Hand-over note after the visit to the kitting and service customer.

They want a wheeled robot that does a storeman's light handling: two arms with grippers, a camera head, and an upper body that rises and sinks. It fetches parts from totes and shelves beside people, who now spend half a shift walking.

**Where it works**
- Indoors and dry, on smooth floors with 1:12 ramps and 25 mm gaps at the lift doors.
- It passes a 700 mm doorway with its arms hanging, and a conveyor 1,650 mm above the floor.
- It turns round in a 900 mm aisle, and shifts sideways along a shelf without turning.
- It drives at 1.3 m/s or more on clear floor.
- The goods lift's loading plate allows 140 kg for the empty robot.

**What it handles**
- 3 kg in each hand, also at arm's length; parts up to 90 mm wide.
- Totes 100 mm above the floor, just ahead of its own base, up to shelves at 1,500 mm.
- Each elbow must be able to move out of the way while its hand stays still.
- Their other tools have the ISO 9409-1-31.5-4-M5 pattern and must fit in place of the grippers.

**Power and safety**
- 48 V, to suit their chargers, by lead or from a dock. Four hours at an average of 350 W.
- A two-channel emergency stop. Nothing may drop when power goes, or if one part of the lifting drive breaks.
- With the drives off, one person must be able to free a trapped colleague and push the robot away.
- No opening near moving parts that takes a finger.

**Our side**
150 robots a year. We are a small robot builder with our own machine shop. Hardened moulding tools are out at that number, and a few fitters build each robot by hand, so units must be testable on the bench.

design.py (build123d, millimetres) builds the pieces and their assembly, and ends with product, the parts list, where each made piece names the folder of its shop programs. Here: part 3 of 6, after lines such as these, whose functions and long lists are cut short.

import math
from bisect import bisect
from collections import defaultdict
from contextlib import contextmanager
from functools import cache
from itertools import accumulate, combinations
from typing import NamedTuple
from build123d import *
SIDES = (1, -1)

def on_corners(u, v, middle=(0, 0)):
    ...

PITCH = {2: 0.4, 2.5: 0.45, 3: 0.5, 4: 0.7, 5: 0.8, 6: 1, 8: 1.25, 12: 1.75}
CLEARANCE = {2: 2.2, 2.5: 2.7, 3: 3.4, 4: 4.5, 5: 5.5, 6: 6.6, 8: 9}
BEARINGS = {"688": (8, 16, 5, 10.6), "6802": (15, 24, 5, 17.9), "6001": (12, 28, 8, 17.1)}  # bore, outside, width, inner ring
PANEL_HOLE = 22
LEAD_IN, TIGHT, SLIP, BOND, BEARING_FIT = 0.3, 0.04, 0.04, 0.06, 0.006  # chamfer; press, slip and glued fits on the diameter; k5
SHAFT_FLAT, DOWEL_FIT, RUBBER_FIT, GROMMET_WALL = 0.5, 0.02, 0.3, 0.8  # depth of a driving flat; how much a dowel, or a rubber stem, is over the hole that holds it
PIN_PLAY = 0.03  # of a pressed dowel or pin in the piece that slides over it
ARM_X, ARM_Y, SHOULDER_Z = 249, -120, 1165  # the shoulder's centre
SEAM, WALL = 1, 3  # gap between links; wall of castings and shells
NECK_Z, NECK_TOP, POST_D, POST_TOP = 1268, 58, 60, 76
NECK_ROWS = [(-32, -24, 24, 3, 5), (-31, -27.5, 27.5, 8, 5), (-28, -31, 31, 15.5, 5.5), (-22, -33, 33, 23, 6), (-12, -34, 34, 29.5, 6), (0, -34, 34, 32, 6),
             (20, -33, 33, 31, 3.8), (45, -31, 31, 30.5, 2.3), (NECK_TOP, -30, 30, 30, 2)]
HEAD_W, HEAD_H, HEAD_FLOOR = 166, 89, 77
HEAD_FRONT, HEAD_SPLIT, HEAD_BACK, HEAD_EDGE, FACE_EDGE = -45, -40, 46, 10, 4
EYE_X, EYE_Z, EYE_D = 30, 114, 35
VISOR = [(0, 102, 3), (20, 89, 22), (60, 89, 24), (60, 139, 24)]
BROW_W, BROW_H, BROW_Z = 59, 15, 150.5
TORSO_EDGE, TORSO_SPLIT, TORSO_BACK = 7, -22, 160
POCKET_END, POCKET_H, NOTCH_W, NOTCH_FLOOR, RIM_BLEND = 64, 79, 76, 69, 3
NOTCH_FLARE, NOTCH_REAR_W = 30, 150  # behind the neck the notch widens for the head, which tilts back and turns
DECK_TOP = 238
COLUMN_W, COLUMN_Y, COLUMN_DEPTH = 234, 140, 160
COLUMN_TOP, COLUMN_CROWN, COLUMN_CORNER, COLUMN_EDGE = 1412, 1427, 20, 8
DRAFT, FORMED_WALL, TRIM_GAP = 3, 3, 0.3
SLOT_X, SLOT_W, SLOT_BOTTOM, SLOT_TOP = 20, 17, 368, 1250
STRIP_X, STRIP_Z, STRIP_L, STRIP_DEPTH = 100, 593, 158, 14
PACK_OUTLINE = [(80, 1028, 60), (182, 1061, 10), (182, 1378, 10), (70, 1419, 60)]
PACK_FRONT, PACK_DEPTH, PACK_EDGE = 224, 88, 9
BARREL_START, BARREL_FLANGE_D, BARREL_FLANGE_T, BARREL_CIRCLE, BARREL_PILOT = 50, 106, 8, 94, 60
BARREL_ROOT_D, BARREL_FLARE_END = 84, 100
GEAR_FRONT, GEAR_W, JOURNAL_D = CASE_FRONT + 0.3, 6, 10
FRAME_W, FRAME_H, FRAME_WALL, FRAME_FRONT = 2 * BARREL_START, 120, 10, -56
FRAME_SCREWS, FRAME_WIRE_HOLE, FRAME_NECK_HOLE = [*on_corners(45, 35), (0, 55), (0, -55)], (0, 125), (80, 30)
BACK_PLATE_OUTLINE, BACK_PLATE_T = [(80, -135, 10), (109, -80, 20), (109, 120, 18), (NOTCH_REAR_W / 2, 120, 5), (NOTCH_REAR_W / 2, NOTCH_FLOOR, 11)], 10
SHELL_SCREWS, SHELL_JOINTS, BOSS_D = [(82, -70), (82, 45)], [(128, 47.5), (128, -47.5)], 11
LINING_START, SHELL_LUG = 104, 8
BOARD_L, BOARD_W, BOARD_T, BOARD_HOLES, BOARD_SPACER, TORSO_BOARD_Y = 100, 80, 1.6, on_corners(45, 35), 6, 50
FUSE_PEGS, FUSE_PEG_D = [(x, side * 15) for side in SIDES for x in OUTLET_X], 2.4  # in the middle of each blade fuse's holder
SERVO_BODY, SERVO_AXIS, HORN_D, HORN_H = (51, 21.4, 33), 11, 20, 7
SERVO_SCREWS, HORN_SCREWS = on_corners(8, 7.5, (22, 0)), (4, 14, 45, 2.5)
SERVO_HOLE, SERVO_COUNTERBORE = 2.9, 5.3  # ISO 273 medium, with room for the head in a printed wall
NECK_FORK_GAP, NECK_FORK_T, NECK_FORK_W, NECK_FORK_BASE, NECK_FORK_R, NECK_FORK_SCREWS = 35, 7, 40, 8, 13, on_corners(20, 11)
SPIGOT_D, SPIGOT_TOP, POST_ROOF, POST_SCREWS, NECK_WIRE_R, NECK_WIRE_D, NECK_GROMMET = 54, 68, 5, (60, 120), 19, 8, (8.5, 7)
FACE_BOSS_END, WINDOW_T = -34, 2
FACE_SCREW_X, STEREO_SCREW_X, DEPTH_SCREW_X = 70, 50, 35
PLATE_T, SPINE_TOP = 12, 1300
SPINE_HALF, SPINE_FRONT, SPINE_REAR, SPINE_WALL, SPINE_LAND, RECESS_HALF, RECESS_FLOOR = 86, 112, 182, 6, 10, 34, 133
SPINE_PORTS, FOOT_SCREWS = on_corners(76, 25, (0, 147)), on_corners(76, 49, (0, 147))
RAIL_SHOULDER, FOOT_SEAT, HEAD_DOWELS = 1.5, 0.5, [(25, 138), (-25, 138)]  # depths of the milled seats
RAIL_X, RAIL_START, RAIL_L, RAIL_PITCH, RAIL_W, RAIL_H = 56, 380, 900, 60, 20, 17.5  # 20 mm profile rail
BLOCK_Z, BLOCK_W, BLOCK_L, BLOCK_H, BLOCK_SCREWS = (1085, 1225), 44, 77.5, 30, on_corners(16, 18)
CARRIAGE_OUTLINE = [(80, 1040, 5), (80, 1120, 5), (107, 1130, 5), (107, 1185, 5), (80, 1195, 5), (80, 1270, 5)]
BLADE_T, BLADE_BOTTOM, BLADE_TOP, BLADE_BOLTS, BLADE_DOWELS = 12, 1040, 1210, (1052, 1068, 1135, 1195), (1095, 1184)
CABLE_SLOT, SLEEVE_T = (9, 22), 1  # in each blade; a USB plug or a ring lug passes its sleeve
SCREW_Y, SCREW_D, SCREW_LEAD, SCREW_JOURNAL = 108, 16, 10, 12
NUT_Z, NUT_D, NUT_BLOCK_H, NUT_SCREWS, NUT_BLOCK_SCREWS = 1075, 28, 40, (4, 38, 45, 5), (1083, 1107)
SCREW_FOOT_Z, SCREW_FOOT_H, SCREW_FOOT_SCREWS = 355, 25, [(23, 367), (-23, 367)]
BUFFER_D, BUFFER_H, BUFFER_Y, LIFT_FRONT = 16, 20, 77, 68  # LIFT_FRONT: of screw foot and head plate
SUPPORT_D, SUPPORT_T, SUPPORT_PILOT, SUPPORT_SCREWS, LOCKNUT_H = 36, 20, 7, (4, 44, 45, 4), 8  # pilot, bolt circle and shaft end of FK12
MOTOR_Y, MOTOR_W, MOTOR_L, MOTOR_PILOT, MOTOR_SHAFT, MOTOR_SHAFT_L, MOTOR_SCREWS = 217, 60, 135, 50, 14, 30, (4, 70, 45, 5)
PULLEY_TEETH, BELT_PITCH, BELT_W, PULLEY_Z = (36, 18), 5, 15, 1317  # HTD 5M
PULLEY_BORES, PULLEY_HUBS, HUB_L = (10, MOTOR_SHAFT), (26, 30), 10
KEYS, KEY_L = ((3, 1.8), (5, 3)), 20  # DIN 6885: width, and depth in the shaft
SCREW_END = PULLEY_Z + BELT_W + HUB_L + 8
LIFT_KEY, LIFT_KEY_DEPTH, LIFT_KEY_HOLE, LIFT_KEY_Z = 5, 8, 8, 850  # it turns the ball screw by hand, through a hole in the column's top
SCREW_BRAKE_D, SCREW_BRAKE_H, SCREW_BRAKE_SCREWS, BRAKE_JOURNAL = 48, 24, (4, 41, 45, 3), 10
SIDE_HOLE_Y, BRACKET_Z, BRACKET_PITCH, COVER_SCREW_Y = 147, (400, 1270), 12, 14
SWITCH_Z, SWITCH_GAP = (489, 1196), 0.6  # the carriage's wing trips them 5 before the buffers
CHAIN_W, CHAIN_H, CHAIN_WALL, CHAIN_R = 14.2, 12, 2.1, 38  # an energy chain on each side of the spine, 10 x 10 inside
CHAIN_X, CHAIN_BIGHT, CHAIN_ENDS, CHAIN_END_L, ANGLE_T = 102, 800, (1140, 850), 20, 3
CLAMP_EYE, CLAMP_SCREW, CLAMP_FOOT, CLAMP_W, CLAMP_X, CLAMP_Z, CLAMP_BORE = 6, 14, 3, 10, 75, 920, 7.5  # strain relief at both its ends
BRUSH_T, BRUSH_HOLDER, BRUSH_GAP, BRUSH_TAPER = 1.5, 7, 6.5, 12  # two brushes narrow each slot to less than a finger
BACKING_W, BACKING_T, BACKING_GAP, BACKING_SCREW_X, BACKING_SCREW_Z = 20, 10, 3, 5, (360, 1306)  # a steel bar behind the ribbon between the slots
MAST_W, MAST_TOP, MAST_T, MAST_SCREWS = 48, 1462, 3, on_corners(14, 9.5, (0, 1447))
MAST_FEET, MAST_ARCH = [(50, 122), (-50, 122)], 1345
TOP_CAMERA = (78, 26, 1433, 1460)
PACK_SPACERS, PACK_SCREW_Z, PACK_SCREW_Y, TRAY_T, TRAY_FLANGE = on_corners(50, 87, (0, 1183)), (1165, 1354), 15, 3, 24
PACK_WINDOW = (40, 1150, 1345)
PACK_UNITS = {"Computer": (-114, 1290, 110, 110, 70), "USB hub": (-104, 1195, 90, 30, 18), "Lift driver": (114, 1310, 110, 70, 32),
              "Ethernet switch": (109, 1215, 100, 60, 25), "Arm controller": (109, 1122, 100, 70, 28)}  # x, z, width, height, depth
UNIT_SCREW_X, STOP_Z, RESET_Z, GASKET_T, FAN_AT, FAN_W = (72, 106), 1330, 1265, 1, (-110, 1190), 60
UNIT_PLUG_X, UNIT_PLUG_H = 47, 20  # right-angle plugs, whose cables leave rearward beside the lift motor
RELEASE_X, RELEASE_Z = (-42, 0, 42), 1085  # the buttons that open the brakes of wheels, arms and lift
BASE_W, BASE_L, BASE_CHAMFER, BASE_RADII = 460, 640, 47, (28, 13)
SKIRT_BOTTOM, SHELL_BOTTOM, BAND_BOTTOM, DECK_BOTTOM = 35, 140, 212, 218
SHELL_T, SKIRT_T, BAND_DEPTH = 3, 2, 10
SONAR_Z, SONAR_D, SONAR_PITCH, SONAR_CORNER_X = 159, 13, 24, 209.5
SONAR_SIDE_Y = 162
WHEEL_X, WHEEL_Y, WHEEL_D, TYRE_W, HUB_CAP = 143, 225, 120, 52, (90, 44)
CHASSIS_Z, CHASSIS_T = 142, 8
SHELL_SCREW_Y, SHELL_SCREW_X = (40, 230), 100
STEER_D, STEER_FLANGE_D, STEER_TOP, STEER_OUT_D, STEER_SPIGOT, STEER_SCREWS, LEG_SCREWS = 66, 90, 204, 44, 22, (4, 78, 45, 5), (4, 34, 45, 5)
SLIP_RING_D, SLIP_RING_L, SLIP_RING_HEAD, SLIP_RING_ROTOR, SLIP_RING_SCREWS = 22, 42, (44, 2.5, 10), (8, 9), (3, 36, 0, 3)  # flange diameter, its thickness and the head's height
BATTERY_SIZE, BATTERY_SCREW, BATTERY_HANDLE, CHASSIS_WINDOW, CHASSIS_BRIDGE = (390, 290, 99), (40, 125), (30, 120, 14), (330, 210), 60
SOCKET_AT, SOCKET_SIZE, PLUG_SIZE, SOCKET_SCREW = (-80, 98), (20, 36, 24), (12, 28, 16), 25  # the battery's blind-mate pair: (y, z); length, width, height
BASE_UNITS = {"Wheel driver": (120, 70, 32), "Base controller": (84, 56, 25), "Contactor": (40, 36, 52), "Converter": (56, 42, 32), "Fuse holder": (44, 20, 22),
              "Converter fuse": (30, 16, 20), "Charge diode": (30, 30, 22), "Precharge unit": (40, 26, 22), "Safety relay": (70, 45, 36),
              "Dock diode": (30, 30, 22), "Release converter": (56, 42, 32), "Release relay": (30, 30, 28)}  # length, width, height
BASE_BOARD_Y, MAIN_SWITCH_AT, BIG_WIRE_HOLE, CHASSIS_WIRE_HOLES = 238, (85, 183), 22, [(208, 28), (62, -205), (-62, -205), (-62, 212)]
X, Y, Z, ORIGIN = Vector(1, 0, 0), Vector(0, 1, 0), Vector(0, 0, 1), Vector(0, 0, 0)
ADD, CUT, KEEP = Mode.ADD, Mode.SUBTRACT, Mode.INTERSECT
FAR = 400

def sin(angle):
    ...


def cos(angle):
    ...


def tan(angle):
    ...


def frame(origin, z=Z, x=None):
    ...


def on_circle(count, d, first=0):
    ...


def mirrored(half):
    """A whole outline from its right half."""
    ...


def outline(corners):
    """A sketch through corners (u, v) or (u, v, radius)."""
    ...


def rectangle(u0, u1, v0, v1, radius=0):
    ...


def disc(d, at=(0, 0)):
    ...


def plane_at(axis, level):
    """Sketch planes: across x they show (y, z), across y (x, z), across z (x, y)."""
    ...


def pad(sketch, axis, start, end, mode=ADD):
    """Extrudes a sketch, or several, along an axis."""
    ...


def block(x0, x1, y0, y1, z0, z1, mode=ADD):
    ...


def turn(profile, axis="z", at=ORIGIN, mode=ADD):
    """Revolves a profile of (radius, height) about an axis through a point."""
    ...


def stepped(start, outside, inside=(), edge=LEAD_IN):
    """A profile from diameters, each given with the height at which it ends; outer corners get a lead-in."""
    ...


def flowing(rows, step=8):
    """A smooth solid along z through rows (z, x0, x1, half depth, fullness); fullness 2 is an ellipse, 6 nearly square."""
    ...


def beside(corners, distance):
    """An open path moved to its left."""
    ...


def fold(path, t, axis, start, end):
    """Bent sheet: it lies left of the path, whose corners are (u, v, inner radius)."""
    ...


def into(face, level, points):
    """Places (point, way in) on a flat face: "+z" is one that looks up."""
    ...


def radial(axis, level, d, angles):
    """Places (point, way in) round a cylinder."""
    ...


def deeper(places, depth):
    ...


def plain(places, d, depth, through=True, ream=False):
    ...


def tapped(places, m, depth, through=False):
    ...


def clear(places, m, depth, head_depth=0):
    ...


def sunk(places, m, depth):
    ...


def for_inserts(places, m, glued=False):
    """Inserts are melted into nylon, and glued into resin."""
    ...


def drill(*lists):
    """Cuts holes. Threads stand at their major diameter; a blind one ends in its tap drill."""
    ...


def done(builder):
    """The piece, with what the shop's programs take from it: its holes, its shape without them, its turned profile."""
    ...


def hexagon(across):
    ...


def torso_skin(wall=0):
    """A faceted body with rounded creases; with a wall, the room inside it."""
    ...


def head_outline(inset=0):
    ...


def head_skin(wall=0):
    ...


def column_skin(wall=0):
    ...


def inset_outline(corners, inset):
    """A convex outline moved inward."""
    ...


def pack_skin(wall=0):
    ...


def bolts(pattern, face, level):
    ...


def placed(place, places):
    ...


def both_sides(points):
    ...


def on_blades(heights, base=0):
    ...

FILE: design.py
@cache
def make_back_plate():
    with BuildPart() as p:
        rear = TORSO_BACK + BACK_PLATE_T
        pad(outline(mirrored(BACK_PLATE_OUTLINE)), "y", TORSO_BACK, rear)
        pad([cable_slot(at) for at in on_blades([0])], "y", TORSO_BACK, rear, CUT)
        drill(clear(into("+y", rear, FRAME_SCREWS), 6, BACK_PLATE_T), clear(into("+y", rear, both_sides(SHELL_SCREWS)), 4, BACK_PLATE_T),
              blade_holes("+y", rear, BACK_PLATE_T, SHOULDER_Z))
    return done(p)


def pocket(grow=0):
    """A shoulder pocket, from the front."""
    h = POCKET_H / 2 + grow
    return rectangle(POCKET_END - grow, FAR, -h, h, h - 0.1)


def notch(grow=0, width=NOTCH_W):
    return rectangle(-width / 2 - grow, width / 2 + grow, NOTCH_FLOOR - grow, FAR, 11 + grow)


def cut_notch(grow=0):
    """Straight past the neck, then wider towards the back."""
    rows = ((-FAR, NOTCH_W), (NOTCH_FLARE, NOTCH_W), (TORSO_BACK, NOTCH_REAR_W))
    loft([plane_at("y", y) * notch(grow, width) for y, width in rows], ruled=True, mode=CUT)


@cache
def torso_shell():
    """The right half of the hollow torso, with lined pocket and neck notch."""
    with BuildPart() as room:
        add(torso_skin(WALL))
        cut_notch(WALL)
        pad(pocket(WALL), "y", -FAR, TORSO_SPLIT - 0.5, CUT)
        pad(rectangle(-FAR, POCKET_H / 2 + WALL, -POCKET_H / 2 - WALL, POCKET_H / 2 + WALL, POCKET_H / 2), "x", LINING_START, FAR, CUT)
        for at in SHELL_JOINTS:
            pad(disc(BOSS_D, at), "y", -FAR, TORSO_SPLIT + SHELL_LUG, CUT)
        pad([disc(BOSS_D, at) for at in SHELL_SCREWS], "y", TORSO_BACK - 10, FAR, CUT)
    with BuildPart() as p:
        add(torso_skin())
        add(room.part, mode=CUT)
        block(-FAR, 0, -FAR, FAR, -FAR, FAR, CUT)
        cut_notch()
        pad(pocket(), "y", -FAR, -1, CUT)
        turn([(0, BARREL_START - 2), (BARREL_FLANGE_D / 2 + 2, BARREL_START - 2), (BARREL_FLANGE_D / 2 + 2, POCKET_END + 1), (BARREL_ROOT_D / 2 + 1, POCKET_END + 1),
              (POCKET_H / 2 - 0.5, LINING_START - 20), (POCKET_H / 2 - 0.5, FAR), (0, FAR)], "x", mode=CUT)
        block(-FAR, NECK_FORK_GAP + NECK_FORK_T + 5, TORSO_SPLIT - 1, NECK_FORK_W / 2 + 3, 0, NECK_Z - SHOULDER_Z + NECK_FORK_R + 1, CUT)
    return p.part


@cache
def make_chest():
    with BuildPart() as p:
        add(torso_shell())
        block(-FAR, FAR, TORSO_SPLIT, FAR, -FAR, FAR, CUT)
        skin, rims = torso_skin().shell(), [pocket().outer_wire(), notch().outer_wire()]
        on_rim = lambda q: q.Y < TORSO_SPLIT - 0.1 and skin.distance_to(q) < 0.01 and any(rim.distance_to(Vector(q.X, q.Z)) < 0.01 for rim in rims)
        fillet([edge for edge in p.edges() if on_rim(edge @ 0.25) and on_rim(edge @ 0.75)], RIM_BLEND)
        mirror(about=Plane.YZ)
        drill(for_inserts(into("+y", TORSO_SPLIT, both_sides(SHELL_JOINTS)), 3, glued=True))
    return done(p)


@cache
def make_flank(side):
    with BuildPart() as p:
        add(torso_shell())
        block(-FAR, FAR, -FAR, TORSO_SPLIT, -FAR, FAR, CUT)
        block(-FAR, 0.2, -FAR, FAR, -FAR, FAR, CUT)
        block(-FAR, FRAME_W / 2 + 4, TORSO_BACK - 20, FAR, BLADE_BOTTOM - SHOULDER_Z, FRAME_H / 2 + 2, CUT)
        pad([disc(8, at) for at in SHELL_JOINTS], "y", 50, FAR, CUT)
        drill(for_inserts(into("+y", TORSO_BACK, SHELL_SCREWS), 4, glued=True), clear(into("+y", TORSO_SPLIT + SHELL_LUG, SHELL_JOINTS), 3, SHELL_LUG))
        if side < 0:
            mirror(about=Plane.YZ, mode=Mode.REPLACE)
    return done(p)


@cache
def make_distribution_board():
    with BuildPart() as p:
        pad(rectangle(-BOARD_L / 2, BOARD_L / 2, -BOARD_W / 2, BOARD_W / 2, 3), "z", 0, BOARD_T)
        drill(plain(into("+z", BOARD_T, BOARD_HOLES), 3.2, BOARD_T), plain(into("+z", BOARD_T, FUSE_PEGS), FUSE_PEG_D, BOARD_T))
    return done(p)


# ---------------------------------------------------------------- neck and head
PITCH_SERVO_AT = frame((NECK_FORK_GAP - HORN_H, 0, 0), X, Z)
YAW_SERVO_AT = frame((0, 0, POST_TOP + HORN_H), -Z, Y)
NECK_FORK_FOOT = SHOULDER_Z + FRAME_H / 2 - NECK_Z


@cache
def make_servo(horn):
    with BuildPart() as p:
        length, width, height = SERVO_BODY
        if horn:
            turn(stepped(-6, [(10, -3), (8, 0.5), (HORN_D, HORN_H)]))
            drill(tapped(bolts(HORN_SCREWS, "+z", HORN_H), 2.5, HORN_H - 0.5, through=True))
        else:
            pad(rectangle(-SERVO_AXIS, length - SERVO_AXIS, -width / 2, width / 2, 3), "z", -height, 0)
            turn(stepped(-6.05, [(10.1, -2.95), (8.05, 1)], edge=0), mode=CUT)
            drill(tapped(into("+z", 0, SERVO_SCREWS), 2.5, 6))
    return done(p)


def servo_screws(place, wall):
    return placed(place, into("+z", wall, SERVO_SCREWS))


def servo_holes(place, depth, wall):
    return [hole._replace(d=SERVO_HOLE, head=SERVO_COUNTERBORE) for hole in clear(servo_screws(place, depth), 2.5, depth, depth - wall)]


def horn_screws(place, wall):
    return placed(place, bolts(HORN_SCREWS, "+z", HORN_H + wall))


@cache
def make_neck_fork():
    with BuildPart() as p:
        out, base = NECK_FORK_GAP + NECK_FORK_T, NECK_FORK_FOOT + NECK_FORK_BASE
        pad(outline(mirrored([(NECK_FORK_W / 2, NECK_FORK_FOOT), (NECK_FORK_W / 2, -22, 30), (NECK_FORK_R - 1.5, NECK_FORK_R, 11)])), "x", -out, out)
        block(-NECK_FORK_GAP, NECK_FORK_GAP, -FAR, FAR, base, FAR, CUT)
        drill(sunk(into("+z", base, NECK_FORK_SCREWS), 5, NECK_FORK_BASE), clear(horn_screws(PITCH_SERVO_AT, NECK_FORK_T), 2.5, NECK_FORK_T),
              plain(into("-x", -out, [(0, 0)]), JOURNAL_D + 2, NECK_FORK_T, ream=True))
    return done(p)


@cache
def make_neck_pivot():
    """Hollow, for the wires to the neck and head."""
    with BuildPart() as p:
        out = NECK_FORK_GAP + NECK_FORK_T
        turn(stepped(NECK_FORK_GAP - 7, [(JOURNAL_D - SLIP, NECK_FORK_GAP - 0.5), (JOURNAL_D + 2 + TIGHT, out), (15.5, out + 1.5)], [(7.5, out + 1.5)]))
    return done(p)


def post_screws(d):
    return radial("z", (NECK_TOP + SPIGOT_TOP) / 2, d, POST_SCREWS)


NECK_SERVO_WALL, HEAD_SERVO_WALL = 2.3, 3.3


@cache
def make_neck():
    with BuildPart() as p:
        face, width = PITCH_SERVO_AT.position.X, SERVO_BODY[1] / 2 + 0.4
        add(flowing(NECK_ROWS, 6))
        pad(disc(SPIGOT_D - 0.3), "z", NECK_TOP - 1, SPIGOT_TOP)
        pad(disc(48) & rectangle(-FAR, FAR, -FAR, 15), "z", -16, FAR, CUT)
        pad(rectangle(-26, face, -width, width, 1), "z", -SERVO_AXIS - 1, SERVO_BODY[0] - SERVO_AXIS + 1, CUT)
        pad(disc(HORN_D + 1.5), "x", 0, FAR, CUT)
        drill(servo_holes(PITCH_SERVO_AT, 7, NECK_SERVO_WALL), for_inserts(post_screws(SPIGOT_D - 0.3), 3),
              plain(into("-x", -NECK_FORK_GAP, [(0, 0)]), JOURNAL_D + 2.3, 10))
    return done(p)


@cache
def make_neck_post():
    with BuildPart() as p:
        turn(stepped(NECK_TOP, [(POST_D, POST_TOP)], [(SPIGOT_D, POST_TOP - POST_ROOF), (6, POST_TOP)], edge=0.5))
        drill(clear(horn_screws(YAW_SERVO_AT, POST_ROOF), 2.5, POST_ROOF), plain(into("-z", POST_TOP - POST_ROOF, [(0, -NECK_WIRE_R)]), NECK_GROMMET[0], POST_ROOF), sunk(post_screws(POST_D), 3, 3.2))
    return done(p)


def face_screws(level):
    return into("+y", level, both_sides([(FACE_SCREW_X, HEAD_FLOOR + HEAD_H / 2)]))


def camera_screws(level):
    return into("+y", level, both_sides([(STEREO_SCREW_X, EYE_Z), (DEPTH_SCREW_X, BROW_Z)]))


@cache
def make_head_shell():
    with BuildPart() as p:
        floor, r = YAW_SERVO_AT.position.Z, NECK_WIRE_R
        add(head_skin())
        add(head_skin(WALL), mode=CUT)
        block(-FAR, FAR, -FAR, HEAD_SPLIT, 0, FAR, CUT)
        block(-26, 26, -27, HEAD_BACK - HEAD_EDGE, HEAD_FLOOR + 1, floor)
        pad([disc(BOSS_D + 1, (at.X, at.Z)) for at, _ in face_screws(0)], "y", FACE_BOSS_END, HEAD_BACK - 2)
        arc = (disc(2 * r + NECK_WIRE_D) - disc(2 * r - NECK_WIRE_D)) & rectangle(-FAR, FAR, -FAR, 2)
        pad([disc(HORN_D + 1.5), *arc.faces()], "z", 0, floor + 1, CUT)
        drill(servo_holes(YAW_SERVO_AT, floor - HEAD_FLOOR, HEAD_SERVO_WALL),
              [b._replace(head=7.5) for b in clear(face_screws(HEAD_BACK), 3, HEAD_BACK - FACE_BOSS_END, HEAD_BACK - FACE_BOSS_END - 6)])
    return done(p)


def visor_outline(inset=0):
    corners = mirrored(VISOR)
    return outline([(*q, c[2] + (inset if c[0] == 0 else -inset)) for q, c in zip(beside([corners[-1], *corners, corners[0]], inset)[1:-1], corners)])


def brow_outline(inset=0):
    return rectangle(inset - BROW_W / 2, BROW_W / 2 - inset, BROW_Z - BROW_H / 2 + inset, BROW_Z + BROW_H / 2 - inset, 6.5 - inset)


def eyes(d):
    return [disc(d, (side * EYE_X, EYE_Z)) for side in SIDES]


@cache
def make_head_face():
    with BuildPart() as p:
        add(head_skin())
        block(-FAR, FAR, HEAD_SPLIT, FAR, 0, FAR, CUT)
        pad(head_outline(WALL + 0.4) - head_outline(WALL + 2.4), "y", HEAD_SPLIT, HEAD_SPLIT + 3)
        pad([disc(9, (at.X, at.Z)) for at, _ in face_screws(0) + camera_screws(0)], "y", HEAD_SPLIT, FACE_BOSS_END)
        pad([visor_outline(-0.3), brow_outline(-0.3)], "y", HEAD_FRONT, HEAD_FRONT + WINDOW_T, CUT)
        pad([*eyes(22), brow_outline(2.5)], "y", HEAD_FRONT, HEAD_SPLIT, CUT)
        drill(for_inserts(face_screws(FACE_BOSS_END) + camera_screws(FACE_BOSS_END), 3, glued=True))
    return done(p)


@cache
def make_window(which):
    with BuildPart() as p:
        pad({"visor": visor_outline() - eyes(EYE_D + 0.3), "brow": brow_outline(), "eye": disc(EYE_D)}[which].face(), "z", 0, WINDOW_T)
    return done(p)


@cache
def make_head_camera(stereo):
    with BuildPart() as p:
        ear, z, half, high = (STEREO_SCREW_X, EYE_Z, 44, 11) if stereo else (DEPTH_SCREW_X, BROW_Z, 29, 6.5)
        pad(rectangle(-half, half, z - high, z + high, 4), "y", HEAD_SPLIT + 0.2, HEAD_SPLIT + 14)
        pad(rectangle(-ear - 4, ear + 4, z - 4, z + 4, 3), "y", FACE_BOSS_END, FACE_BOSS_END + 2)
        pad(eyes(16) if stereo else [disc(7, (x, z)) for x in (-20, 0, 20)], "y", HEAD_SPLIT - 2.5, HEAD_SPLIT + 1)
        drill(clear(into("+y", FACE_BOSS_END + 2, both_sides([(ear, z)])), 3, 2))
    return done(p)


# ---------------------------------------------------------------- lift
SPINE_FOOT, HEAD_PLATE_TOP, LOCKNUT_Z = DECK_TOP + PLATE_T, SPINE_TOP + PLATE_T, SPINE_TOP + SUPPORT_PILOT
CARRIAGE_REAR = SPINE_FRONT - BLOCK_H
CARRIAGE_FRONT = CARRIAGE_REAR - PLATE_T
BLADE_FRONT = ARM_Y + TORSO_BACK + BACK_PLATE_T
RAIL_HOLES = [RAIL_PITCH * (k + 0.5) for k in range(RAIL_L // RAIL_PITCH)]
BACKING_FRONT = COLUMN_Y - COLUMN_DEPTH / 2 + FORMED_WALL
BACKING_ENDS, BACKING_WEB = (SCREW_FOOT_Z - 1, HEAD_PLATE_TOP), (SCREW_FOOT_Z + SCREW_FOOT_H + BUFFER_H + 3, SPINE_TOP - BUFFER_H - 3)
LOOP_FRONT = CARRIAGE_REAR + CHAIN_H / 2
LOOP_REAR = LOOP_FRONT + 2 * CHAIN_R


def spine_section():
    """As extruded: three closed cells, lands for the rails, a recess for the ball screw and four screw ports."""
    out, w, lug, front = SPINE_HALF, SPINE_WALL, 19, SPINE_FRONT - RAIL_SHOULDER
    face = outline(mirrored([(RECESS_HALF, RECESS_FLOOR - FOOT_SEAT, 2), (RECESS_HALF, front, 1), (out, front, 2), (out, SPINE_REAR, 2)]))
    cell = [(RECESS_HALF + w, SPINE_FRONT + SPINE_LAND), (out - lug, SPINE_FRONT + SPINE_LAND), (out - lug, SPINE_FRONT + lug), (out - w, SPINE_FRONT + lug),
            (out - w, SPINE_REAR - lug), (out - lug, SPINE_REAR - lug), (out - lug, SPINE_REAR - w), (RECESS_HALF + w, SPINE_REAR - w)]
    cells = [outline([(side * x, y, 3) for x, y in cell]) for side in SIDES] + [rectangle(-RECESS_HALF, RECESS_HALF, RECESS_FLOOR + SPINE_LAND, SPINE_REAR - w, 3)]
    return (face - cells - [disc(8 - PITCH[8] + 0.05, at) for at in SPINE_PORTS]).face()


def side_holes(side, heights, level=SPINE_HALF):
    return into("+x" if side > 0 else "-x", side * level, [(SIDE_HOLE_Y, z + k * BRACKET_PITCH) for z in heights for k in SIDES])


def loop_clamps(moving):
    """Each stands on z = 0, with its eye along y and its screw on +x."""
    return [frame((side * CLAMP_X, CARRIAGE_REAR, SHOULDER_Z), Y, -Z) if moving else frame((side * SPINE_HALF, LOOP_REAR, CLAMP_Z), X * side, -Y) for side in SIDES]


def clamp_screws(moving, level):
    return [at for place in loop_clamps(moving) for at in placed(place, into("+z", level, [(CLAMP_SCREW, 0)]))]


@cache
def make_cable_clamp(bore):
    """The cables are laid in through the slit in its foot."""
    with BuildPart() as p:
        r = bore / 2 + 2
        pad(outline([(-r, 0), (CLAMP_SCREW + 5, 0), (CLAMP_SCREW + 5, CLAMP_FOOT), (r, CLAMP_FOOT, 1), (r, CLAMP_EYE + r, r - 0.1), (-r, CLAMP_EYE + r, r - 0.1)]), "y", -CLAMP_W / 2, CLAMP_W / 2)
        pad([disc(bore, (0, CLAMP_EYE)), rectangle(-bore / 4, bore / 4, 0, CLAMP_EYE)], "y", -CLAMP_W, CLAMP_W, CUT)
        drill(clear(into("+z", CLAMP_FOOT, [(CLAMP_SCREW, 0)]), 4, CLAMP_FOOT))
    return done(p)


def chain_end(side, moving):
    """Each lies on z = 0, with the chain along y."""
    return frame((side * CHAIN_X, CARRIAGE_REAR, CHAIN_ENDS[0]), Y, X) if moving else frame((side * CHAIN_X, LOOP_REAR + CHAIN_H / 2, CHAIN_ENDS[1]), -Y, X)


def chain_screws(level):
    return into("+z", level, [(0, k * CHAIN_END_L / 4) for k in SIDES])


@cache
def make_chain_end():
    with BuildPart() as p:
        block(-CHAIN_W / 2, CHAIN_W / 2, -CHAIN_END_L / 2, CHAIN_END_L / 2, 0, CHAIN_H)
        block(CHAIN_WALL - CHAIN_W / 2, CHAIN_W / 2 - CHAIN_WALL, -FAR, FAR, CHAIN_WALL, FAR, CUT)
        drill(sunk(chain_screws(CHAIN_WALL), 3, CHAIN_WALL))
    return done(p)


def chain_bracket_screws(level):
    return side_holes(1, [0], SPINE_HALF + level)


@cache
def make_chain_bracket():
    with BuildPart() as p:
        back = LOOP_REAR + CHAIN_H / 2 + ANGLE_T
        fold([(CHAIN_X + CHAIN_W / 2, back), (SPINE_HALF, back, ANGLE_T), (SPINE_HALF, SIDE_HOLE_Y - 7)], ANGLE_T, "z", -BRACKET_PITCH - 7, BRACKET_PITCH + 7)
        drill(clear(chain_bracket_screws(ANGLE_T), 4, ANGLE_T), tapped(placed(Pos(0, 0, -CHAIN_ENDS[1]) * chain_end(1, False), chain_screws(0)), 3, ANGLE_T, through=True))
    return done(p)


def rail_screws(level):
    return into("-y", level, both_sides([(RAIL_X, RAIL_START + z) for z in RAIL_HOLES]))


def spine_seats():
    """Milled in one set-up with the top end, each with its floor: the rails lie against the inner shoulders of their grooves."""
    grooves = [rectangle(side * (RAIL_X - RAIL_W / 2), side * (RAIL_X + RAIL_W / 2 + 1), SPINE_FOOT - 20, SPINE_TOP + 20) for side in SIDES]
    return [(grooves, SPINE_FRONT), ([rectangle(-RECESS_HALF + 2.2, RECESS_HALF - 2.2, SCREW_FOOT_Z - 7, SCREW_FOOT_Z + SCREW_FOOT_H + 7, 6.2)], RECESS_FLOOR)]


@cache
def make_spine():
    with BuildPart() as p:
        pad(spine_section(), "z", SPINE_FOOT, SPINE_TOP)
        for seats, floor in spine_seats():
            pad(seats, "y", floor - 2, floor, CUT)
        drill(tapped(rail_screws(SPINE_FRONT), 5, SPINE_LAND, through=True), tapped(into("-y", RECESS_FLOOR, SCREW_FOOT_SCREWS), 6, SPINE_LAND, through=True),
              tapped(into("+y", SPINE_REAR, PACK_SPACERS), 5, SPINE_WALL, through=True),
              tapped(side_holes(1, BRACKET_Z + CHAIN_ENDS[1:]) + side_holes(-1, BRACKET_Z + CHAIN_ENDS[1:] + SWITCH_Z) + clamp_screws(False, 0), 4, SPINE_WALL, through=True),
              tapped(into("+z", SPINE_TOP, SPINE_PORTS) + into("-z", SPINE_FOOT, SPINE_PORTS), 8, 25), plain(into("+z", SPINE_TOP, HEAD_DOWELS), 5 - DOWEL_FIT, 12, False, True))
    return done(p)


@cache
def make_foot_plate():
    with BuildPart() as p:
        pad(rectangle(-SPINE_HALF - 4, SPINE_HALF + 4, SPINE_FRONT - 28, SPINE_REAR + 28, 6), "z", DECK_TOP, SPINE_FOOT)
        drill(sunk(into("-z", DECK_TOP, SPINE_PORTS), 8, PLATE_T), clear(into("-z", DECK_TOP, FOOT_SCREWS), 8, PLATE_T))
    return done(p)


def round_axis(pattern, y):
    return [(u, y + v) for u, v in on_circle(*pattern[:3])]


def oblong(at, d, slack=1.5):
    return rectangle(at[0] - d / 2, at[0] + d / 2, at[1] - d / 2 - slack, at[1] + d / 2 + slack, d / 2 - 0.01)


@cache
def make_head_plate():
    """It hangs the ball screw and the motor, whose slots tension the belt."""
    with BuildPart() as p:
        pad(outline(mirrored([(20, LIFT_FRONT, 6), (SPINE_HALF + 2, SPINE_FRONT - 6, 8), (SPINE_HALF + 2, SPINE_REAR + 2, 6), (37, SPINE_REAR + 2, 6), (37, MOTOR_Y + 38, 6)])), "z", SPINE_TOP, HEAD_PLATE_TOP)
        pad([disc(SUPPORT_D, (0, SCREW_Y)), oblong((0, MOTOR_Y), MOTOR_PILOT + 0.2), *(oblong(at, CLEARANCE[5]) for at in round_axis(MOTOR_SCREWS, MOTOR_Y))], "z", SPINE_TOP, HEAD_PLATE_TOP, CUT)
        top = lambda points: into("+z", HEAD_PLATE_TOP, points)
        drill(clear(top(SPINE_PORTS), 8, PLATE_T), plain(top(HEAD_DOWELS), 5 + PIN_PLAY, PLATE_T, ream=True), tapped(top(round_axis(SUPPORT_SCREWS, SCREW_Y)), 4, PLATE_T, through=True), tapped(top([(0, BUFFER_Y), *MAST_FEET]), 5, PLATE_T, through=True),
              tapped(backing_screws(LIFT_FRONT, BACKING_SCREW_Z[1:]), 3, 6))
    return done(p)


def groove_section(half, grow):
    """A profile rail across, from its foot at y = 0 toward the front."""
    w = RAIL_W / 2 + grow
    return outline(mirrored([(w, -half), (w, -7 + grow), (w - 2.5, -9.5 + grow), (w, -12 + grow), (w, -RAIL_H - grow)]))


@cache
def make_rail():
    with BuildPart() as p:
        pad(groove_section(0, 0), "z", 0, RAIL_L)
        drill(clear(into("-y", -RAIL_H, [(0, z) for z in RAIL_HOLES]), 5, RAIL_H, 8.5))
    return done(p)


@cache
def make_rail_block():
    with BuildPart() as p:
        pad(rectangle(-BLOCK_W / 2, BLOCK_W / 2, -BLOCK_H, -4.6), "z", -25, 25)
        pad(rectangle(0.5 - BLOCK_W / 2, BLOCK_W / 2 - 0.5, 0.8 - BLOCK_H, -4.6, 2), "z", -BLOCK_L / 2, BLOCK_L / 2)
        pad(groove_section(1, 0.03), "z", -BLOCK_L, BLOCK_L, CUT)
        drill(tapped(into("-y", -BLOCK_H, BLOCK_SCREWS), 5, 7))
    return done(p)


def block_screws(level):
    return into("-y", level, [(side * RAIL_X + u, z + v) for side in SIDES for z in BLOCK_Z for u, v in BLOCK_SCREWS])


def blade_holes(face, level, depth, base=0):
    at = lambda heights: into(face, level, on_blades(heights, base))
    return clear(at(BLADE_BOLTS), 6, depth) + plain(at(BLADE_DOWELS), 5, depth, ream=True)


def cable_slot(at, grow=0):
    width, height = (size / 2 + grow for size in CABLE_SLOT)
    return rectangle(at[0] - width, at[0] + width, at[1] - height, at[1] + height, width - 0.01)


@cache
def make_cable_sleeve():
    """It lines the slots of blade and back plate."""
    with BuildPart() as p:
        pad(cable_slot((0, 0), -BOND) - cable_slot((0, 0), -SLEEVE_T), "y", BLADE_FRONT - BACK_PLATE_T, CARRIAGE_FRONT)
    return done(p)


CARRIAGE_HEADS = 5.5


@cache
def make_carriage():
    with BuildPart() as p:
        front = lambda heights: into("-y", CARRIAGE_FRONT, on_blades(heights))
        pad(outline(mirrored(CARRIAGE_OUTLINE)), "y", CARRIAGE_FRONT, CARRIAGE_REAR)
        pad([cable_slot(at, 2) for at in on_blades([SHOULDER_Z])], "y", CARRIAGE_FRONT, CARRIAGE_REAR, CUT)
        block(-BACKING_W / 2 - 2, BACKING_W / 2 + 2, 0, BACKING_FRONT + BACKING_T + BACKING_GAP, 0, SPINE_TOP, CUT)  # it passes the cover's backing bar
        chains = [at for side in SIDES for at in placed(chain_end(side, True), chain_screws(0))]
        drill(clear(block_screws(CARRIAGE_FRONT) + front(NUT_BLOCK_SCREWS), 5, PLATE_T, CARRIAGE_HEADS), tapped(front(BLADE_BOLTS), 6, PLATE_T, through=True),
              plain(front(BLADE_DOWELS), 5 - DOWEL_FIT, PLATE_T, ream=True), tapped(chains, 3, PLATE_T, through=True), tapped(clamp_screws(True, 0), 4, 7))
    return done(p)


@cache
def make_blade():
    """It reaches through a slot of the cover, with a way for the torso's cables."""
    with BuildPart() as p:
        block(SLOT_X - BLADE_T / 2, SLOT_X + BLADE_T / 2, BLADE_FRONT, CARRIAGE_FRONT, BLADE_BOTTOM, BLADE_TOP)
        pad(cable_slot((SLOT_X, SHOULDER_Z)), "y", BLADE_FRONT, CARRIAGE_FRONT, CUT)
        drill([b for b in blade_holes("-y", BLADE_FRONT, CARRIAGE_FRONT - BLADE_FRONT) if b.at.X > 0])
    return done(p)


@cache
def make_nut_block():
    with BuildPart() as p:
        block(-26, 26, CARRIAGE_REAR, SCREW_Y + 20, NUT_Z, NUT_Z + NUT_BLOCK_H)
        pad(disc(NUT_D, (0, SCREW_Y)), "z", NUT_Z, NUT_Z + NUT_BLOCK_H, CUT)
        drill(tapped(into("-z", NUT_Z, round_axis(NUT_SCREWS, SCREW_Y)), 5, 11), tapped(into("-y", CARRIAGE_REAR, on_blades(NUT_BLOCK_SCREWS)), 5, 10.5))
    return done(p)


SCREW_FOOT_TOP = SCREW_FOOT_Z + SCREW_FOOT_H
FOOT_BEARING_Z = SCREW_FOOT_TOP - 10


@cache
def make_screw_foot():
    """The ball screw's floating bearing, and the seat of its brake and of the lower buffer. It is tightened with the carriage at the bottom."""
    with BuildPart() as p:
        front = LIFT_FRONT
        block(-31, 31, front, RECESS_FLOOR, SCREW_FOOT_Z, SCREW_FOOT_TOP)
        turn(stepped(0, [(24, FOOT_BEARING_Z - 1), (BEARINGS["6001"][1], FAR)], edge=0), at=Y * SCREW_Y, mode=CUT)
        drill(clear(into("-y", front, SCREW_FOOT_SCREWS), 6, RECESS_FLOOR - front, RECESS_FLOOR - front - 41), tapped(into("+z", SCREW_FOOT_TOP, [(0, BUFFER_Y)]), 5, 11),
              tapped(into("-z", SCREW_FOOT_Z, round_axis(SCREW_BRAKE_SCREWS, SCREW_Y)), 3, 7), tapped(backing_screws(front, BACKING_SCREW_Z[:1]), 3, 6))
    return done(p)


def brake_journal(play=0):
    d = BRAKE_JOURNAL + play
    return (disc(d) & rectangle(1 - d / 2, d / 2 - 1, -d, d)).face()


@cache
def make_screw_brake(rotor):
    """Spring-applied, on the ball screw itself: it holds the torso even if the belt breaks. 1.3 N m, against 0.5 N m with both loads."""
    with BuildPart() as p:
        bottom, start, end = SCREW_FOOT_Z - SCREW_BRAKE_H, SCREW_FOOT_Z - 6, SCREW_FOOT_Z - 3
        if rotor:
            turn(stepped(bottom + 8, [(15, start), (34, end)], edge=0))
            pad(brake_journal(SLIP), "z", bottom, end, CUT)
        else:
            turn(stepped(bottom, [(SCREW_BRAKE_D, SCREW_FOOT_Z)], [(16, start - 0.1), (35, end + 0.1), (16, SCREW_FOOT_Z)], edge=0))
            drill(clear(bolts(SCREW_BRAKE_SCREWS, "-z", bottom), 3, SCREW_BRAKE_H))
    return done(p)


def key_outline(k):
    """Seen along x. The screw's pulley has its hub above the belt, the motor's below."""
    width, middle = KEYS[k][0], PULLEY_Z + BELT_W / 2 + (5, -7.5)[k]
    return rectangle(-width / 2, width / 2, middle - KEY_L / 2, middle + KEY_L / 2, width / 2 - 0.01)


def key_floor(k):
    return PULLEY_BORES[k] / 2 - KEYS[k][1]


@cache
def make_key(k):
    with BuildPart() as p:
        pad(key_outline(k), "x", key_floor(k), key_floor(k) + KEYS[k][0])
    return done(p)


def set_screw(k, radius):
    """In the hub, clear of the belt; it bears on the key."""
    return into("+x", radius, [(0, PULLEY_Z + BELT_W / 2 + SIDES[k] * (BELT_W / 2 + 6))])


@cache
def make_ball_screw(nut):
    with BuildPart() as p:
        if nut:
            turn(stepped(NUT_Z - 10, [(48, NUT_Z), (NUT_D - SLIP, NUT_Z + 47)], [(SCREW_D + 0.05, NUT_Z + 47)]))
            block(-FAR, FAR, -20, 20, 0, SPINE_TOP, KEEP)
            drill(clear(bolts(NUT_SCREWS, "-z", NUT_Z - 10), 5, 10))
        else:
            turn(stepped(FOOT_BEARING_Z - 2, [(SCREW_JOURNAL + BEARING_FIT, FOOT_BEARING_Z + 8), (SCREW_D, SPINE_TOP - SUPPORT_T), (SCREW_JOURNAL, LOCKNUT_Z + LOCKNUT_H), (PULLEY_BORES[0], SCREW_END)]))
            pad(brake_journal(), "z", SCREW_FOOT_Z - SCREW_BRAKE_H + 8, FOOT_BEARING_Z - 2)
            pad(key_outline(0), "x", key_floor(0), FAR, CUT)
            pad(hexagon(LIFT_KEY), "z", SCREW_END, SCREW_END - LIFT_KEY_DEPTH, CUT)
    return done(p)


@cache
def make_screw_support(inner):
    """Paired angular-contact bearings in a flange; a locknut draws their inner rings against the screw's shoulder."""
    with BuildPart() as p:
        start, end = SPINE_TOP - SUPPORT_T, LOCKNUT_Z
        if inner:
            turn(stepped(start, [(19, start + 5), (22, end - 5), (19, end)], [(SCREW_JOURNAL + 0.01, end)], edge=0))
        else:
            pad(rectangle(-22, 22, -22, 22, 4), "z", start, SPINE_TOP)
            pad(disc(SUPPORT_D - SLIP), "z", SPINE_TOP, end - 0.5)
            turn(stepped(start, [(19.1, start + 4.97), (22.05, end - 4.97), (19.1, end)], edge=0), mode=CUT)
            drill(clear(bolts(SUPPORT_SCREWS, "-z", start), 4, SUPPORT_T))
    return done(p)


@cache
def make_lift_motor(shaft):
    with BuildPart() as p:
        if shaft:
            turn(stepped(SPINE_TOP - 70, [(28, SPINE_TOP - 20), (MOTOR_SHAFT, SPINE_TOP + MOTOR_SHAFT_L)]))
            pad(key_outline(1), "x", key_floor(1), FAR, CUT)
        else:
            pad(rectangle(-MOTOR_W / 2, MOTOR_W / 2, -MOTOR_W / 2, MOTOR_W / 2, 4), "z", SPINE_TOP - MOTOR_L, SPINE_TOP)
            pad(disc(MOTOR_PILOT), "z", SPINE_TOP, SPINE_TOP + 3)
            block(-12, 12, MOTOR_W / 2, MOTOR_W / 2 + 10, SPINE_TOP - MOTOR_L + 5, SPINE_TOP - MOTOR_L + 45)
            turn(stepped(SPINE_TOP - 70.05, [(28.6, SPINE_TOP - 19.95), (MOTOR_SHAFT + 0.05, SPINE_TOP + 4)], edge=0), mode=CUT)
            drill(tapped(bolts(MOTOR_SCREWS, "+z", SPINE_TOP), 5, 10))
    return done(p)


def pulley_d(k):
    return round(PULLEY_TEETH[k] * BELT_PITCH / math.pi - 1.14, 2)

@cache
def make_pulley(k):
    with BuildPart() as p:
        d, top, hub, width = pulley_d(k), PULLEY_Z + BELT_W, PULLEY_HUBS[k], KEYS[k][0] + 0.02
        steps, key_top = [(d + 6, PULLEY_Z - 0.5), (d, top + 0.5), (d + 6, top + 2)], key_floor(k) + KEYS[k][0]
        steps = [(hub, PULLEY_Z - 2), *steps] if k else [*steps, (hub, top + 2 + HUB_L)]
        turn(stepped(PULLEY_Z - 2 - k * HUB_L, steps, [(PULLEY_BORES[k] + 0.02, steps[-1][1])], edge=0))
        block(0, key_top + 0.2, -width / 2, width / 2, SPINE_TOP, MAST_TOP, CUT)
        drill(tapped(set_screw(k, hub / 2), 4, hub / 2 - key_top, through=True))
    return done(p)


@cache
def make_belt():
    with BuildPart() as p:
        lean = math.degrees(math.asin((pulley_d(0) - pulley_d(1)) / 2 / (MOTOR_Y - SCREW_Y)))
        for grow, mode in ((2, ADD), (0, CUT)):
            ends = [(pulley_d(0) / 2 + grow, SCREW_Y), (pulley_d(1) / 2 + grow, MOTOR_Y)]
            runs = outline(mirrored([(r * cos(lean), y + r * sin(lean)) for r, y in ends]))
            pad([runs, *(disc(2 * r, (0, y)) for r, y in ends)], "z", PULLEY_Z, PULLEY_Z + BELT_W, mode)
    return done(p)


@cache
def make_buffer():
    with BuildPart() as p:
        turn(stepped(-10, [(5, 0), (BUFFER_D, BUFFER_H)], edge=0.5))
    return done(p)


@cache
def make_limit_switch():
    """Its screws are flush, as the energy chain passes 3 from it."""
    with BuildPart() as p:
        pad(outline([(CARRIAGE_REAR + SWITCH_GAP, -6), (SIDE_HOLE_Y - 7, -6), (SIDE_HOLE_Y - 7, -18), (SIDE_HOLE_Y + 7, -18), (SIDE_HOLE_Y + 7, 18), (SIDE_HOLE_Y - 7, 18), (SIDE_HOLE_Y - 7, 6), (CARRIAGE_REAR + SWITCH_GAP, 6)]), "x", -SPINE_HALF, -SPINE_HALF - 6)
        drill(sunk(side_holes(-1, [0], SPINE_HALF + 6), 4, 6))
    return done(p)


# ---------------------------------------------------------------- column covers, about the seam between them
def cover_screws(side, half, heights=BRACKET_Z):
    """Places on the outside of the front (half = -1) or rear cover."""
    return [(Vector(side * (COLUMN_W / 2 - COVER_SCREW_Y * tan(DRAFT)), half * COVER_SCREW_Y, z), Vector(-side * cos(DRAFT), -half * sin(DRAFT), 0)) for z in heights]


def strip_window(grow=0):
    half, run = STRIP_L / 2 + 0.4 * grow, 30
    return outline([(STRIP_X - grow, -half, 3 + grow), (STRIP_X - grow + run, -half - run), (STRIP_X - grow + run, half + run), (STRIP_X - grow, half, 3 + grow)])


@cache
def make_column_cover(front):
    """Both halves come off one forming tool; the rear one is turned half round."""
    with BuildPart() as p:
        face = -COLUMN_DEPTH / 2
        add(column_skin())
        add(column_skin(FORMED_WALL), mode=CUT)
        block(-FAR, FAR, -FAR, FAR, 0, DECK_TOP + TRIM_GAP, CUT)
        block(-FAR, FAR, -TRIM_GAP, FAR, 0, MAST_TOP, CUT)
        if front:
            pad([rectangle(x - SLOT_W / 2, x + SLOT_W / 2, SLOT_BOTTOM, SLOT_TOP, 3) for x in (SLOT_X, -SLOT_X)], "y", face, face + 10, CUT)
            pad([Pos(0, STRIP_Z) * Rot(0, 0, angle) * strip_window() for angle in (0, 180)], "y", face, face + STRIP_DEPTH, CUT)
            pad(disc(LIFT_KEY_HOLE, (0, SCREW_Y - COLUMN_Y)), "z", COLUMN_TOP - 10, MAST_TOP, CUT)
        else:
            pad([rectangle(-PACK_WINDOW[0], *PACK_WINDOW, 6), *(disc(14, at) for at in PACK_SPACERS)], "y", face, face + 10, CUT)
            block(-MAST_W / 2 - 1, MAST_W / 2 + 1, -MAST_T - 7, 0, COLUMN_TOP, MAST_TOP, CUT)
        drill(sunk(cover_screws(1, -1) + cover_screws(-1, -1), 3, FORMED_WALL))
    return done(p)


@cache
def make_brush_strip():
    """About the slot's middle; the blade presses its bristles aside."""
    with BuildPart() as p:
        back, tip, parted = SLOT_W / 2 + BRUSH_HOLDER, BRUSH_GAP / 2, BLADE_T / 2 + 0.1
        pad(outline([(back, SLOT_BOTTOM), (back, SLOT_TOP), (tip, SLOT_TOP), (tip, BLADE_TOP + BRUSH_TAPER), (parted, BLADE_TOP), (parted, BLADE_BOTTOM),
                     (tip, BLADE_BOTTOM - BRUSH_TAPER), (tip, SLOT_BOTTOM)]), "y", -BRUSH_T / 2, BRUSH_T / 2)
    return done(p)


def backing_screws(level, heights=BACKING_SCREW_Z):
    return into("-y", level, both_sides([(BACKING_SCREW_X, z) for z in heights]))


def backing_rebates():
    """For the holders of both inner brushes."""
    rib = SLOT_X - SLOT_W / 2 - BRUSH_HOLDER - 0.1
    return [rectangle(side * rib, side * BACKING_W, SLOT_BOTTOM - 3, SLOT_TOP + 3, 3.1) for side in SIDES]


@cache
def make_backing_bar():
    """It spans from screw foot to head plate, and the cover's ribbon is taped to its rib: 17 N/mm inward and 60 N/mm sideways at mid-height."""
    with BuildPart() as p:
        block(-BACKING_W / 2, BACKING_W / 2, BACKING_FRONT, LIFT_FRONT, *BACKING_ENDS)
        block(-BACKING_W / 2, BACKING_W / 2, LIFT_FRONT, BACKING_FRONT + BACKING_T, *BACKING_WEB)
        pad(backing_rebates(), "y", BACKING_FRONT, BACKING_FRONT + BRUSH_T, CUT)
        drill(sunk(backing_screws(BACKING_FRONT), 3, LIFT_FRONT - BACKING_FRONT))
    return done(p)


def column_section(wall):
    half, depth = COLUMN_W / 2 - wall, COLUMN_DEPTH / 2 - wall
    return outline(mirrored([(half, 0), (half - depth * tan(DRAFT), -depth, COLUMN_EDGE - wall)]))


@cache
def make_light_strip():
    """A diffuser that fills a window in the cover's edge, with a flange behind it."""
    with BuildPart() as p:
        face = -COLUMN_DEPTH / 2
        pad(column_section(0), "z", -STRIP_L, STRIP_L)
        pad(strip_window(-0.3), "y", face - 1, face + STRIP_DEPTH - 0.3, KEEP)
        block(STRIP_X - 5, STRIP_X + 4, face + FORMED_WALL + 0.05, face + FORMED_WALL + 1.6, -STRIP_L / 2 - 2, STRIP_L / 2 + 2)
        pad(column_section(FORMED_WALL + 1.6), "z", -STRIP_L, STRIP_L, CUT)
    return done(p)


@cache
def make_column_leds():
    with BuildPart() as p:
        back = FORMED_WALL + 1.6 - COLUMN_DEPTH / 2
        block(STRIP_X - 4, STRIP_X + 4, back, back + 1.5, 4 - STRIP_L / 2, STRIP_L / 2 - 4)
    return done(p)


def bracket_inserts():
    return deeper(cover_screws(1, -1, [0]) + cover_screws(1, 1, [0]), FORMED_WALL)


def bracket_screws(level):
    return [(at - Y * COLUMN_Y, inward) for at, inward in side_holes(1, [0], level)]


@cache
def make_cover_bracket():
    with BuildPart() as p:
        ridge, half = COLUMN_W / 2 - FORMED_WALL / cos(DRAFT), COVER_SCREW_Y + 7
        pad(outline([(SPINE_HALF, -half), (ridge - half * tan(DRAFT), -half), (ridge, 0), (ridge - half * tan(DRAFT), half), (SPINE_HALF, half)]), "z", -6, 6)
        block(SPINE_HALF, SPINE_HALF + 6, -half, half, -BRACKET_PITCH - 7, BRACKET_PITCH + 7)
        drill(for_inserts(bracket_inserts(), 3), clear(bracket_screws(SPINE_HALF + 6), 4, 6))
    return done(p)


@cache
def make_camera_mast():
    with BuildPart() as p:
        foot, y = MAST_FEET[0]
        fold([(y - 10, HEAD_PLATE_TOP), (COLUMN_Y + MAST_T, HEAD_PLATE_TOP, MAST_T), (COLUMN_Y + MAST_T, MAST_TOP)], MAST_T, "x", -foot - 11, foot + 11)
        shape = [(foot - 11, MAST_ARCH, 5), (foot - 11, SPINE_TOP), (foot + 11, SPINE_TOP), (foot + 11, MAST_ARCH + 10, 5), (MAST_W / 2, MAST_ARCH + 40, 10), (MAST_W / 2, MAST_TOP, 3)]
        pad(outline(mirrored(shape)), "y", 0, FAR, KEEP)
        drill(clear(into("+z", HEAD_PLATE_TOP + MAST_T, MAST_FEET), 5, MAST_T), clear(into("-y", COLUMN_Y, MAST_SCREWS), 2.5, MAST_T))
    return done(p)


@cache
def make_top_camera():
    with BuildPart() as p:
        width, depth, bottom, top = TOP_CAMERA
        front = COLUMN_Y + MAST_T
        pad(rectangle(-width / 2, width / 2, bottom, top, 2), "y", front, front + depth)
        pad([rectangle(x - 1, x + 1, bottom + 3, top - 3) for x in (-33, -28, 28, 33)], "y", front, front + 1.5, CUT)
        pad(disc(16, (0, (bottom + top) / 2)), "y", front, front + depth + 5)
        drill(tapped(into("-y", front, MAST_SCREWS), 2.5, 6))
    return done(p)


@cache
def make_lift_key():
    """A T-handled hexagon key in its clip, which is stuck to the column's back."""
    with BuildPart() as p:
        pad(rectangle(-10, 10, -20, 20, 3), "z", 0, 9)
        pad(Pos(0, 9) * hexagon(LIFT_KEY), "y", -76, 74)
        pad(disc(12, (-80, 9)), "x", -45, 45)
    return done(p)


# ---------------------------------------------------------------- rear housing, about its front face
def pack_screws():
    return [(Vector(side * (PACK_OUTLINE[1][0] - PACK_SCREW_Y * tan(DRAFT)), PACK_SCREW_Y, z), Vector(-side * cos(DRAFT), -sin(DRAFT), 0)) for side in SIDES for z in PACK_SCREW_Z]


def pack_units():
    return [(name, side) for name in PACK_UNITS for side in (SIDES if name == "Arm controller" else (1,))]


def unit_screws(name, side=1):
    x, z = PACK_UNITS[name][:2]
    return [(side * math.copysign(u, x), z) for u in UNIT_SCREW_X]


@cache
def make_rear_tray():
    with BuildPart() as p:
        half = PACK_OUTLINE[1][0] - FORMED_WALL / cos(DRAFT)
        tip, low, high = half - TRAY_FLANGE * tan(DRAFT), PACK_OUTLINE[1][1] + 12, PACK_OUTLINE[2][1] - 12
        fold([(-tip, TRAY_FLANGE), (-half, 0, TRAY_T), (half, 0, TRAY_T), (tip, TRAY_FLANGE)], TRAY_T, "z", PACK_OUTLINE[0][1], PACK_OUTLINE[-1][1])
        shape = outline(inset_outline(mirrored(PACK_OUTLINE), FORMED_WALL + 0.8)) & rectangle(8 - half, half - 8, 0, 2 * SPINE_TOP)
        pad((shape + rectangle(-FAR, FAR, low, high)).face(), "y", 0, FAR, KEEP)
        pad(rectangle(-PACK_WINDOW[0], *PACK_WINDOW, 6), "y", 0, TRAY_T, CUT)
        drill(clear(into("-y", 0, PACK_SPACERS), 5, TRAY_T), tapped(deeper(pack_screws(), FORMED_WALL), 4, TRAY_T, through=True),
              sunk(into("-y", 0, [at for unit in pack_units() for at in unit_screws(*unit)]), 3, TRAY_T))
    return done(p)


def fan_screws(face, level):
    return into(face, level, on_corners(25, 25, FAN_AT))


def buttons():
    return [("Stop button", 0, STOP_Z), ("Reset button", 0, RESET_Z), *(("Release button", x, RELEASE_Z) for x in RELEASE_X)]


def rear_openings():
    x, z = FAN_AT
    return [*(disc(PANEL_HOLE + 0.3, at) for _, *at in buttons()), *(rectangle(side * x - 19, side * x + 19, z + 9 * k - 3, z + 9 * k + 3, 2.99) for side in SIDES for k in range(-2, 3))]


@cache
def make_rear_cover():
    with BuildPart() as p:
        add(pack_skin())
        add(pack_skin(FORMED_WALL), mode=CUT)
        pad(rear_openings(), "y", PACK_DEPTH - 10, PACK_DEPTH, CUT)
        drill(clear(pack_screws(), 4, FORMED_WALL), sunk(fan_screws("+y", PACK_DEPTH), 3, FORMED_WALL))
    return done(p)


@cache
def make_pack_unit(name):
    """A cased unit with cooling fins, and its plugs on its inner side."""
    with BuildPart() as p:
        x, z, width, height, depth = PACK_UNITS[name]
        inner = x - math.copysign(width / 2, x)
        pad(rectangle(x - width / 2, x + width / 2, z - height / 2, z + height / 2, 3), "y", TRAY_T, TRAY_T + depth)
        pad([rectangle(x + u - 2, x + u + 2, 0, 2 * SPINE_TOP) for u in range(-36, 37, 9)], "y", TRAY_T + 0.8 * depth, FAR, CUT)
        pad([rectangle(inner, math.copysign(UNIT_PLUG_X - 6, x), z + v - 6, z + v + 6) for v in (-8, 8)], "y", TRAY_T + 6, TRAY_T + 15)
        pad([disc(9, (math.copysign(UNIT_PLUG_X, x), z + v)) for v in (-8, 8)], "y", TRAY_T + 15, TRAY_T + UNIT_PLUG_H)
        drill(tapped(into("-y", TRAY_T, unit_screws(name)), 3, 6))
    return done(p)


@cache
def make_fan():
    with BuildPart() as p:
        back, (x, z) = PACK_DEPTH - FORMED_WALL, FAN_AT
        pad(rectangle(x - FAN_W / 2, x + FAN_W / 2, z - FAN_W / 2, z + FAN_W / 2, 4), "y", back - 15, back)
        pad(disc(FAN_W - 4, FAN_AT), "y", back - 15, back, CUT)
        pad([disc(24, FAN_AT), *(Pos(x, z) * Rot(0, 0, a) * rectangle(-29, 29, -1.5, 1.5) for a in (45, 135))], "y", back - 13, back - 2)
        drill(tapped(fan_screws("+y", back), 3, 8))
    return done(p)


# ---------------------------------------------------------------- base
CHASSIS_TOP, BASE_FRONT, BAY_FLOOR = CHASSIS_Z + CHASSIS_T, -BASE_L / 2, SKIRT_BOTTOM + SKIRT_T
WHEELS, BATTERY_END = on_corners(WHEEL_X, WHEEL_Y), BATTERY_SIZE[0] / 2
BATTERY_LEADS = (BATTERY_END + SHELL_T + SOCKET_SIZE[0] / 2, SOCKET_AT[0])
SLIP_RING_END = STEER_TOP - SLIP_RING_L
BASE_CORNER = [(BASE_W / 2 - BASE_CHAMFER, BASE_FRONT, BASE_RADII[0]), (BASE_W / 2, BASE_FRONT + BASE_CHAMFER, BASE_RADII[1])]


def base_outline(inset=0):
    return outline(inset_outline(mirrored([*BASE_CORNER, *((x, -y, r) for x, y, r in BASE_CORNER[::-1])]), inset))


def half_rim(inset=0):
    """The path round the front half of the base."""
    corners = [(x, y, r - SHELL_T) for x, y, r in BASE_CORNER]
    path = [(-BASE_W / 2, -0.3), *((-x, y, r) for x, y, r in corners[::-1]), *corners, (BASE_W / 2, -0.3)]
    return [(*q, *c[2:]) for q, c in zip(beside(path, inset), path)]


def shell_screws(front):
    """On the outside of a half shell that lies as the front one does."""
    z = CHASSIS_Z + CHASSIS_T / 2
    ends = [] if front else into("-y", BASE_FRONT, both_sides([(SHELL_SCREW_X, z)]))
    return [at for face, side in (("+x", 1), ("-x", -1)) for at in into(face, side * BASE_W / 2, [(-y, z) for y in SHELL_SCREW_Y])] + ends


def all_shell_screws():
    return shell_screws(True) + placed(Rot(0, 0, 180), shell_screws(False))


def sonars():
    """Of a half shell: pairs straight ahead, on both corners and on both sides."""
    corner = Vector(SONAR_CORNER_X, BASE_FRONT + SONAR_CORNER_X - BASE_CORNER[0][0], SONAR_Z)
    pairs = [(Vector(0, BASE_FRONT, SONAR_Z), Y), *((Vector(side * corner.X, corner.Y, corner.Z), Vector(-side, 1, 0).normalized()) for side in SIDES),
             *((Vector(side * BASE_W / 2, -SONAR_SIDE_Y, SONAR_Z), X * -side) for side in SIDES)]
    return [(at + inward.cross(Z) * (k * SONAR_PITCH / 2), inward) for at, inward in pairs for k in SIDES]


ENDS = (Location(), Rot(0, 0, 180))  # the base's front and rear


def base_unit_place(x, y, angle):
    return Pos(x, y, CHASSIS_TOP) * Rot(0, 0, angle)


def base_unit_screws(name, level):
    return into("+z", level, both_sides([(BASE_UNITS[name][0] / 2 + 6, 0)]))


def round_wheels(pattern):
    return [(x + u, y + v) for x, y in WHEELS for u, v in on_circle(*pattern[:3])]


def chassis_wire_holes():
    return [(CHASSIS_WIRE_HOLES, 14), ([BATTERY_LEADS], BIG_WIRE_HOLE)]


def battery_screws(level):
    return into("+y", level, both_sides([BATTERY_SCREW]))
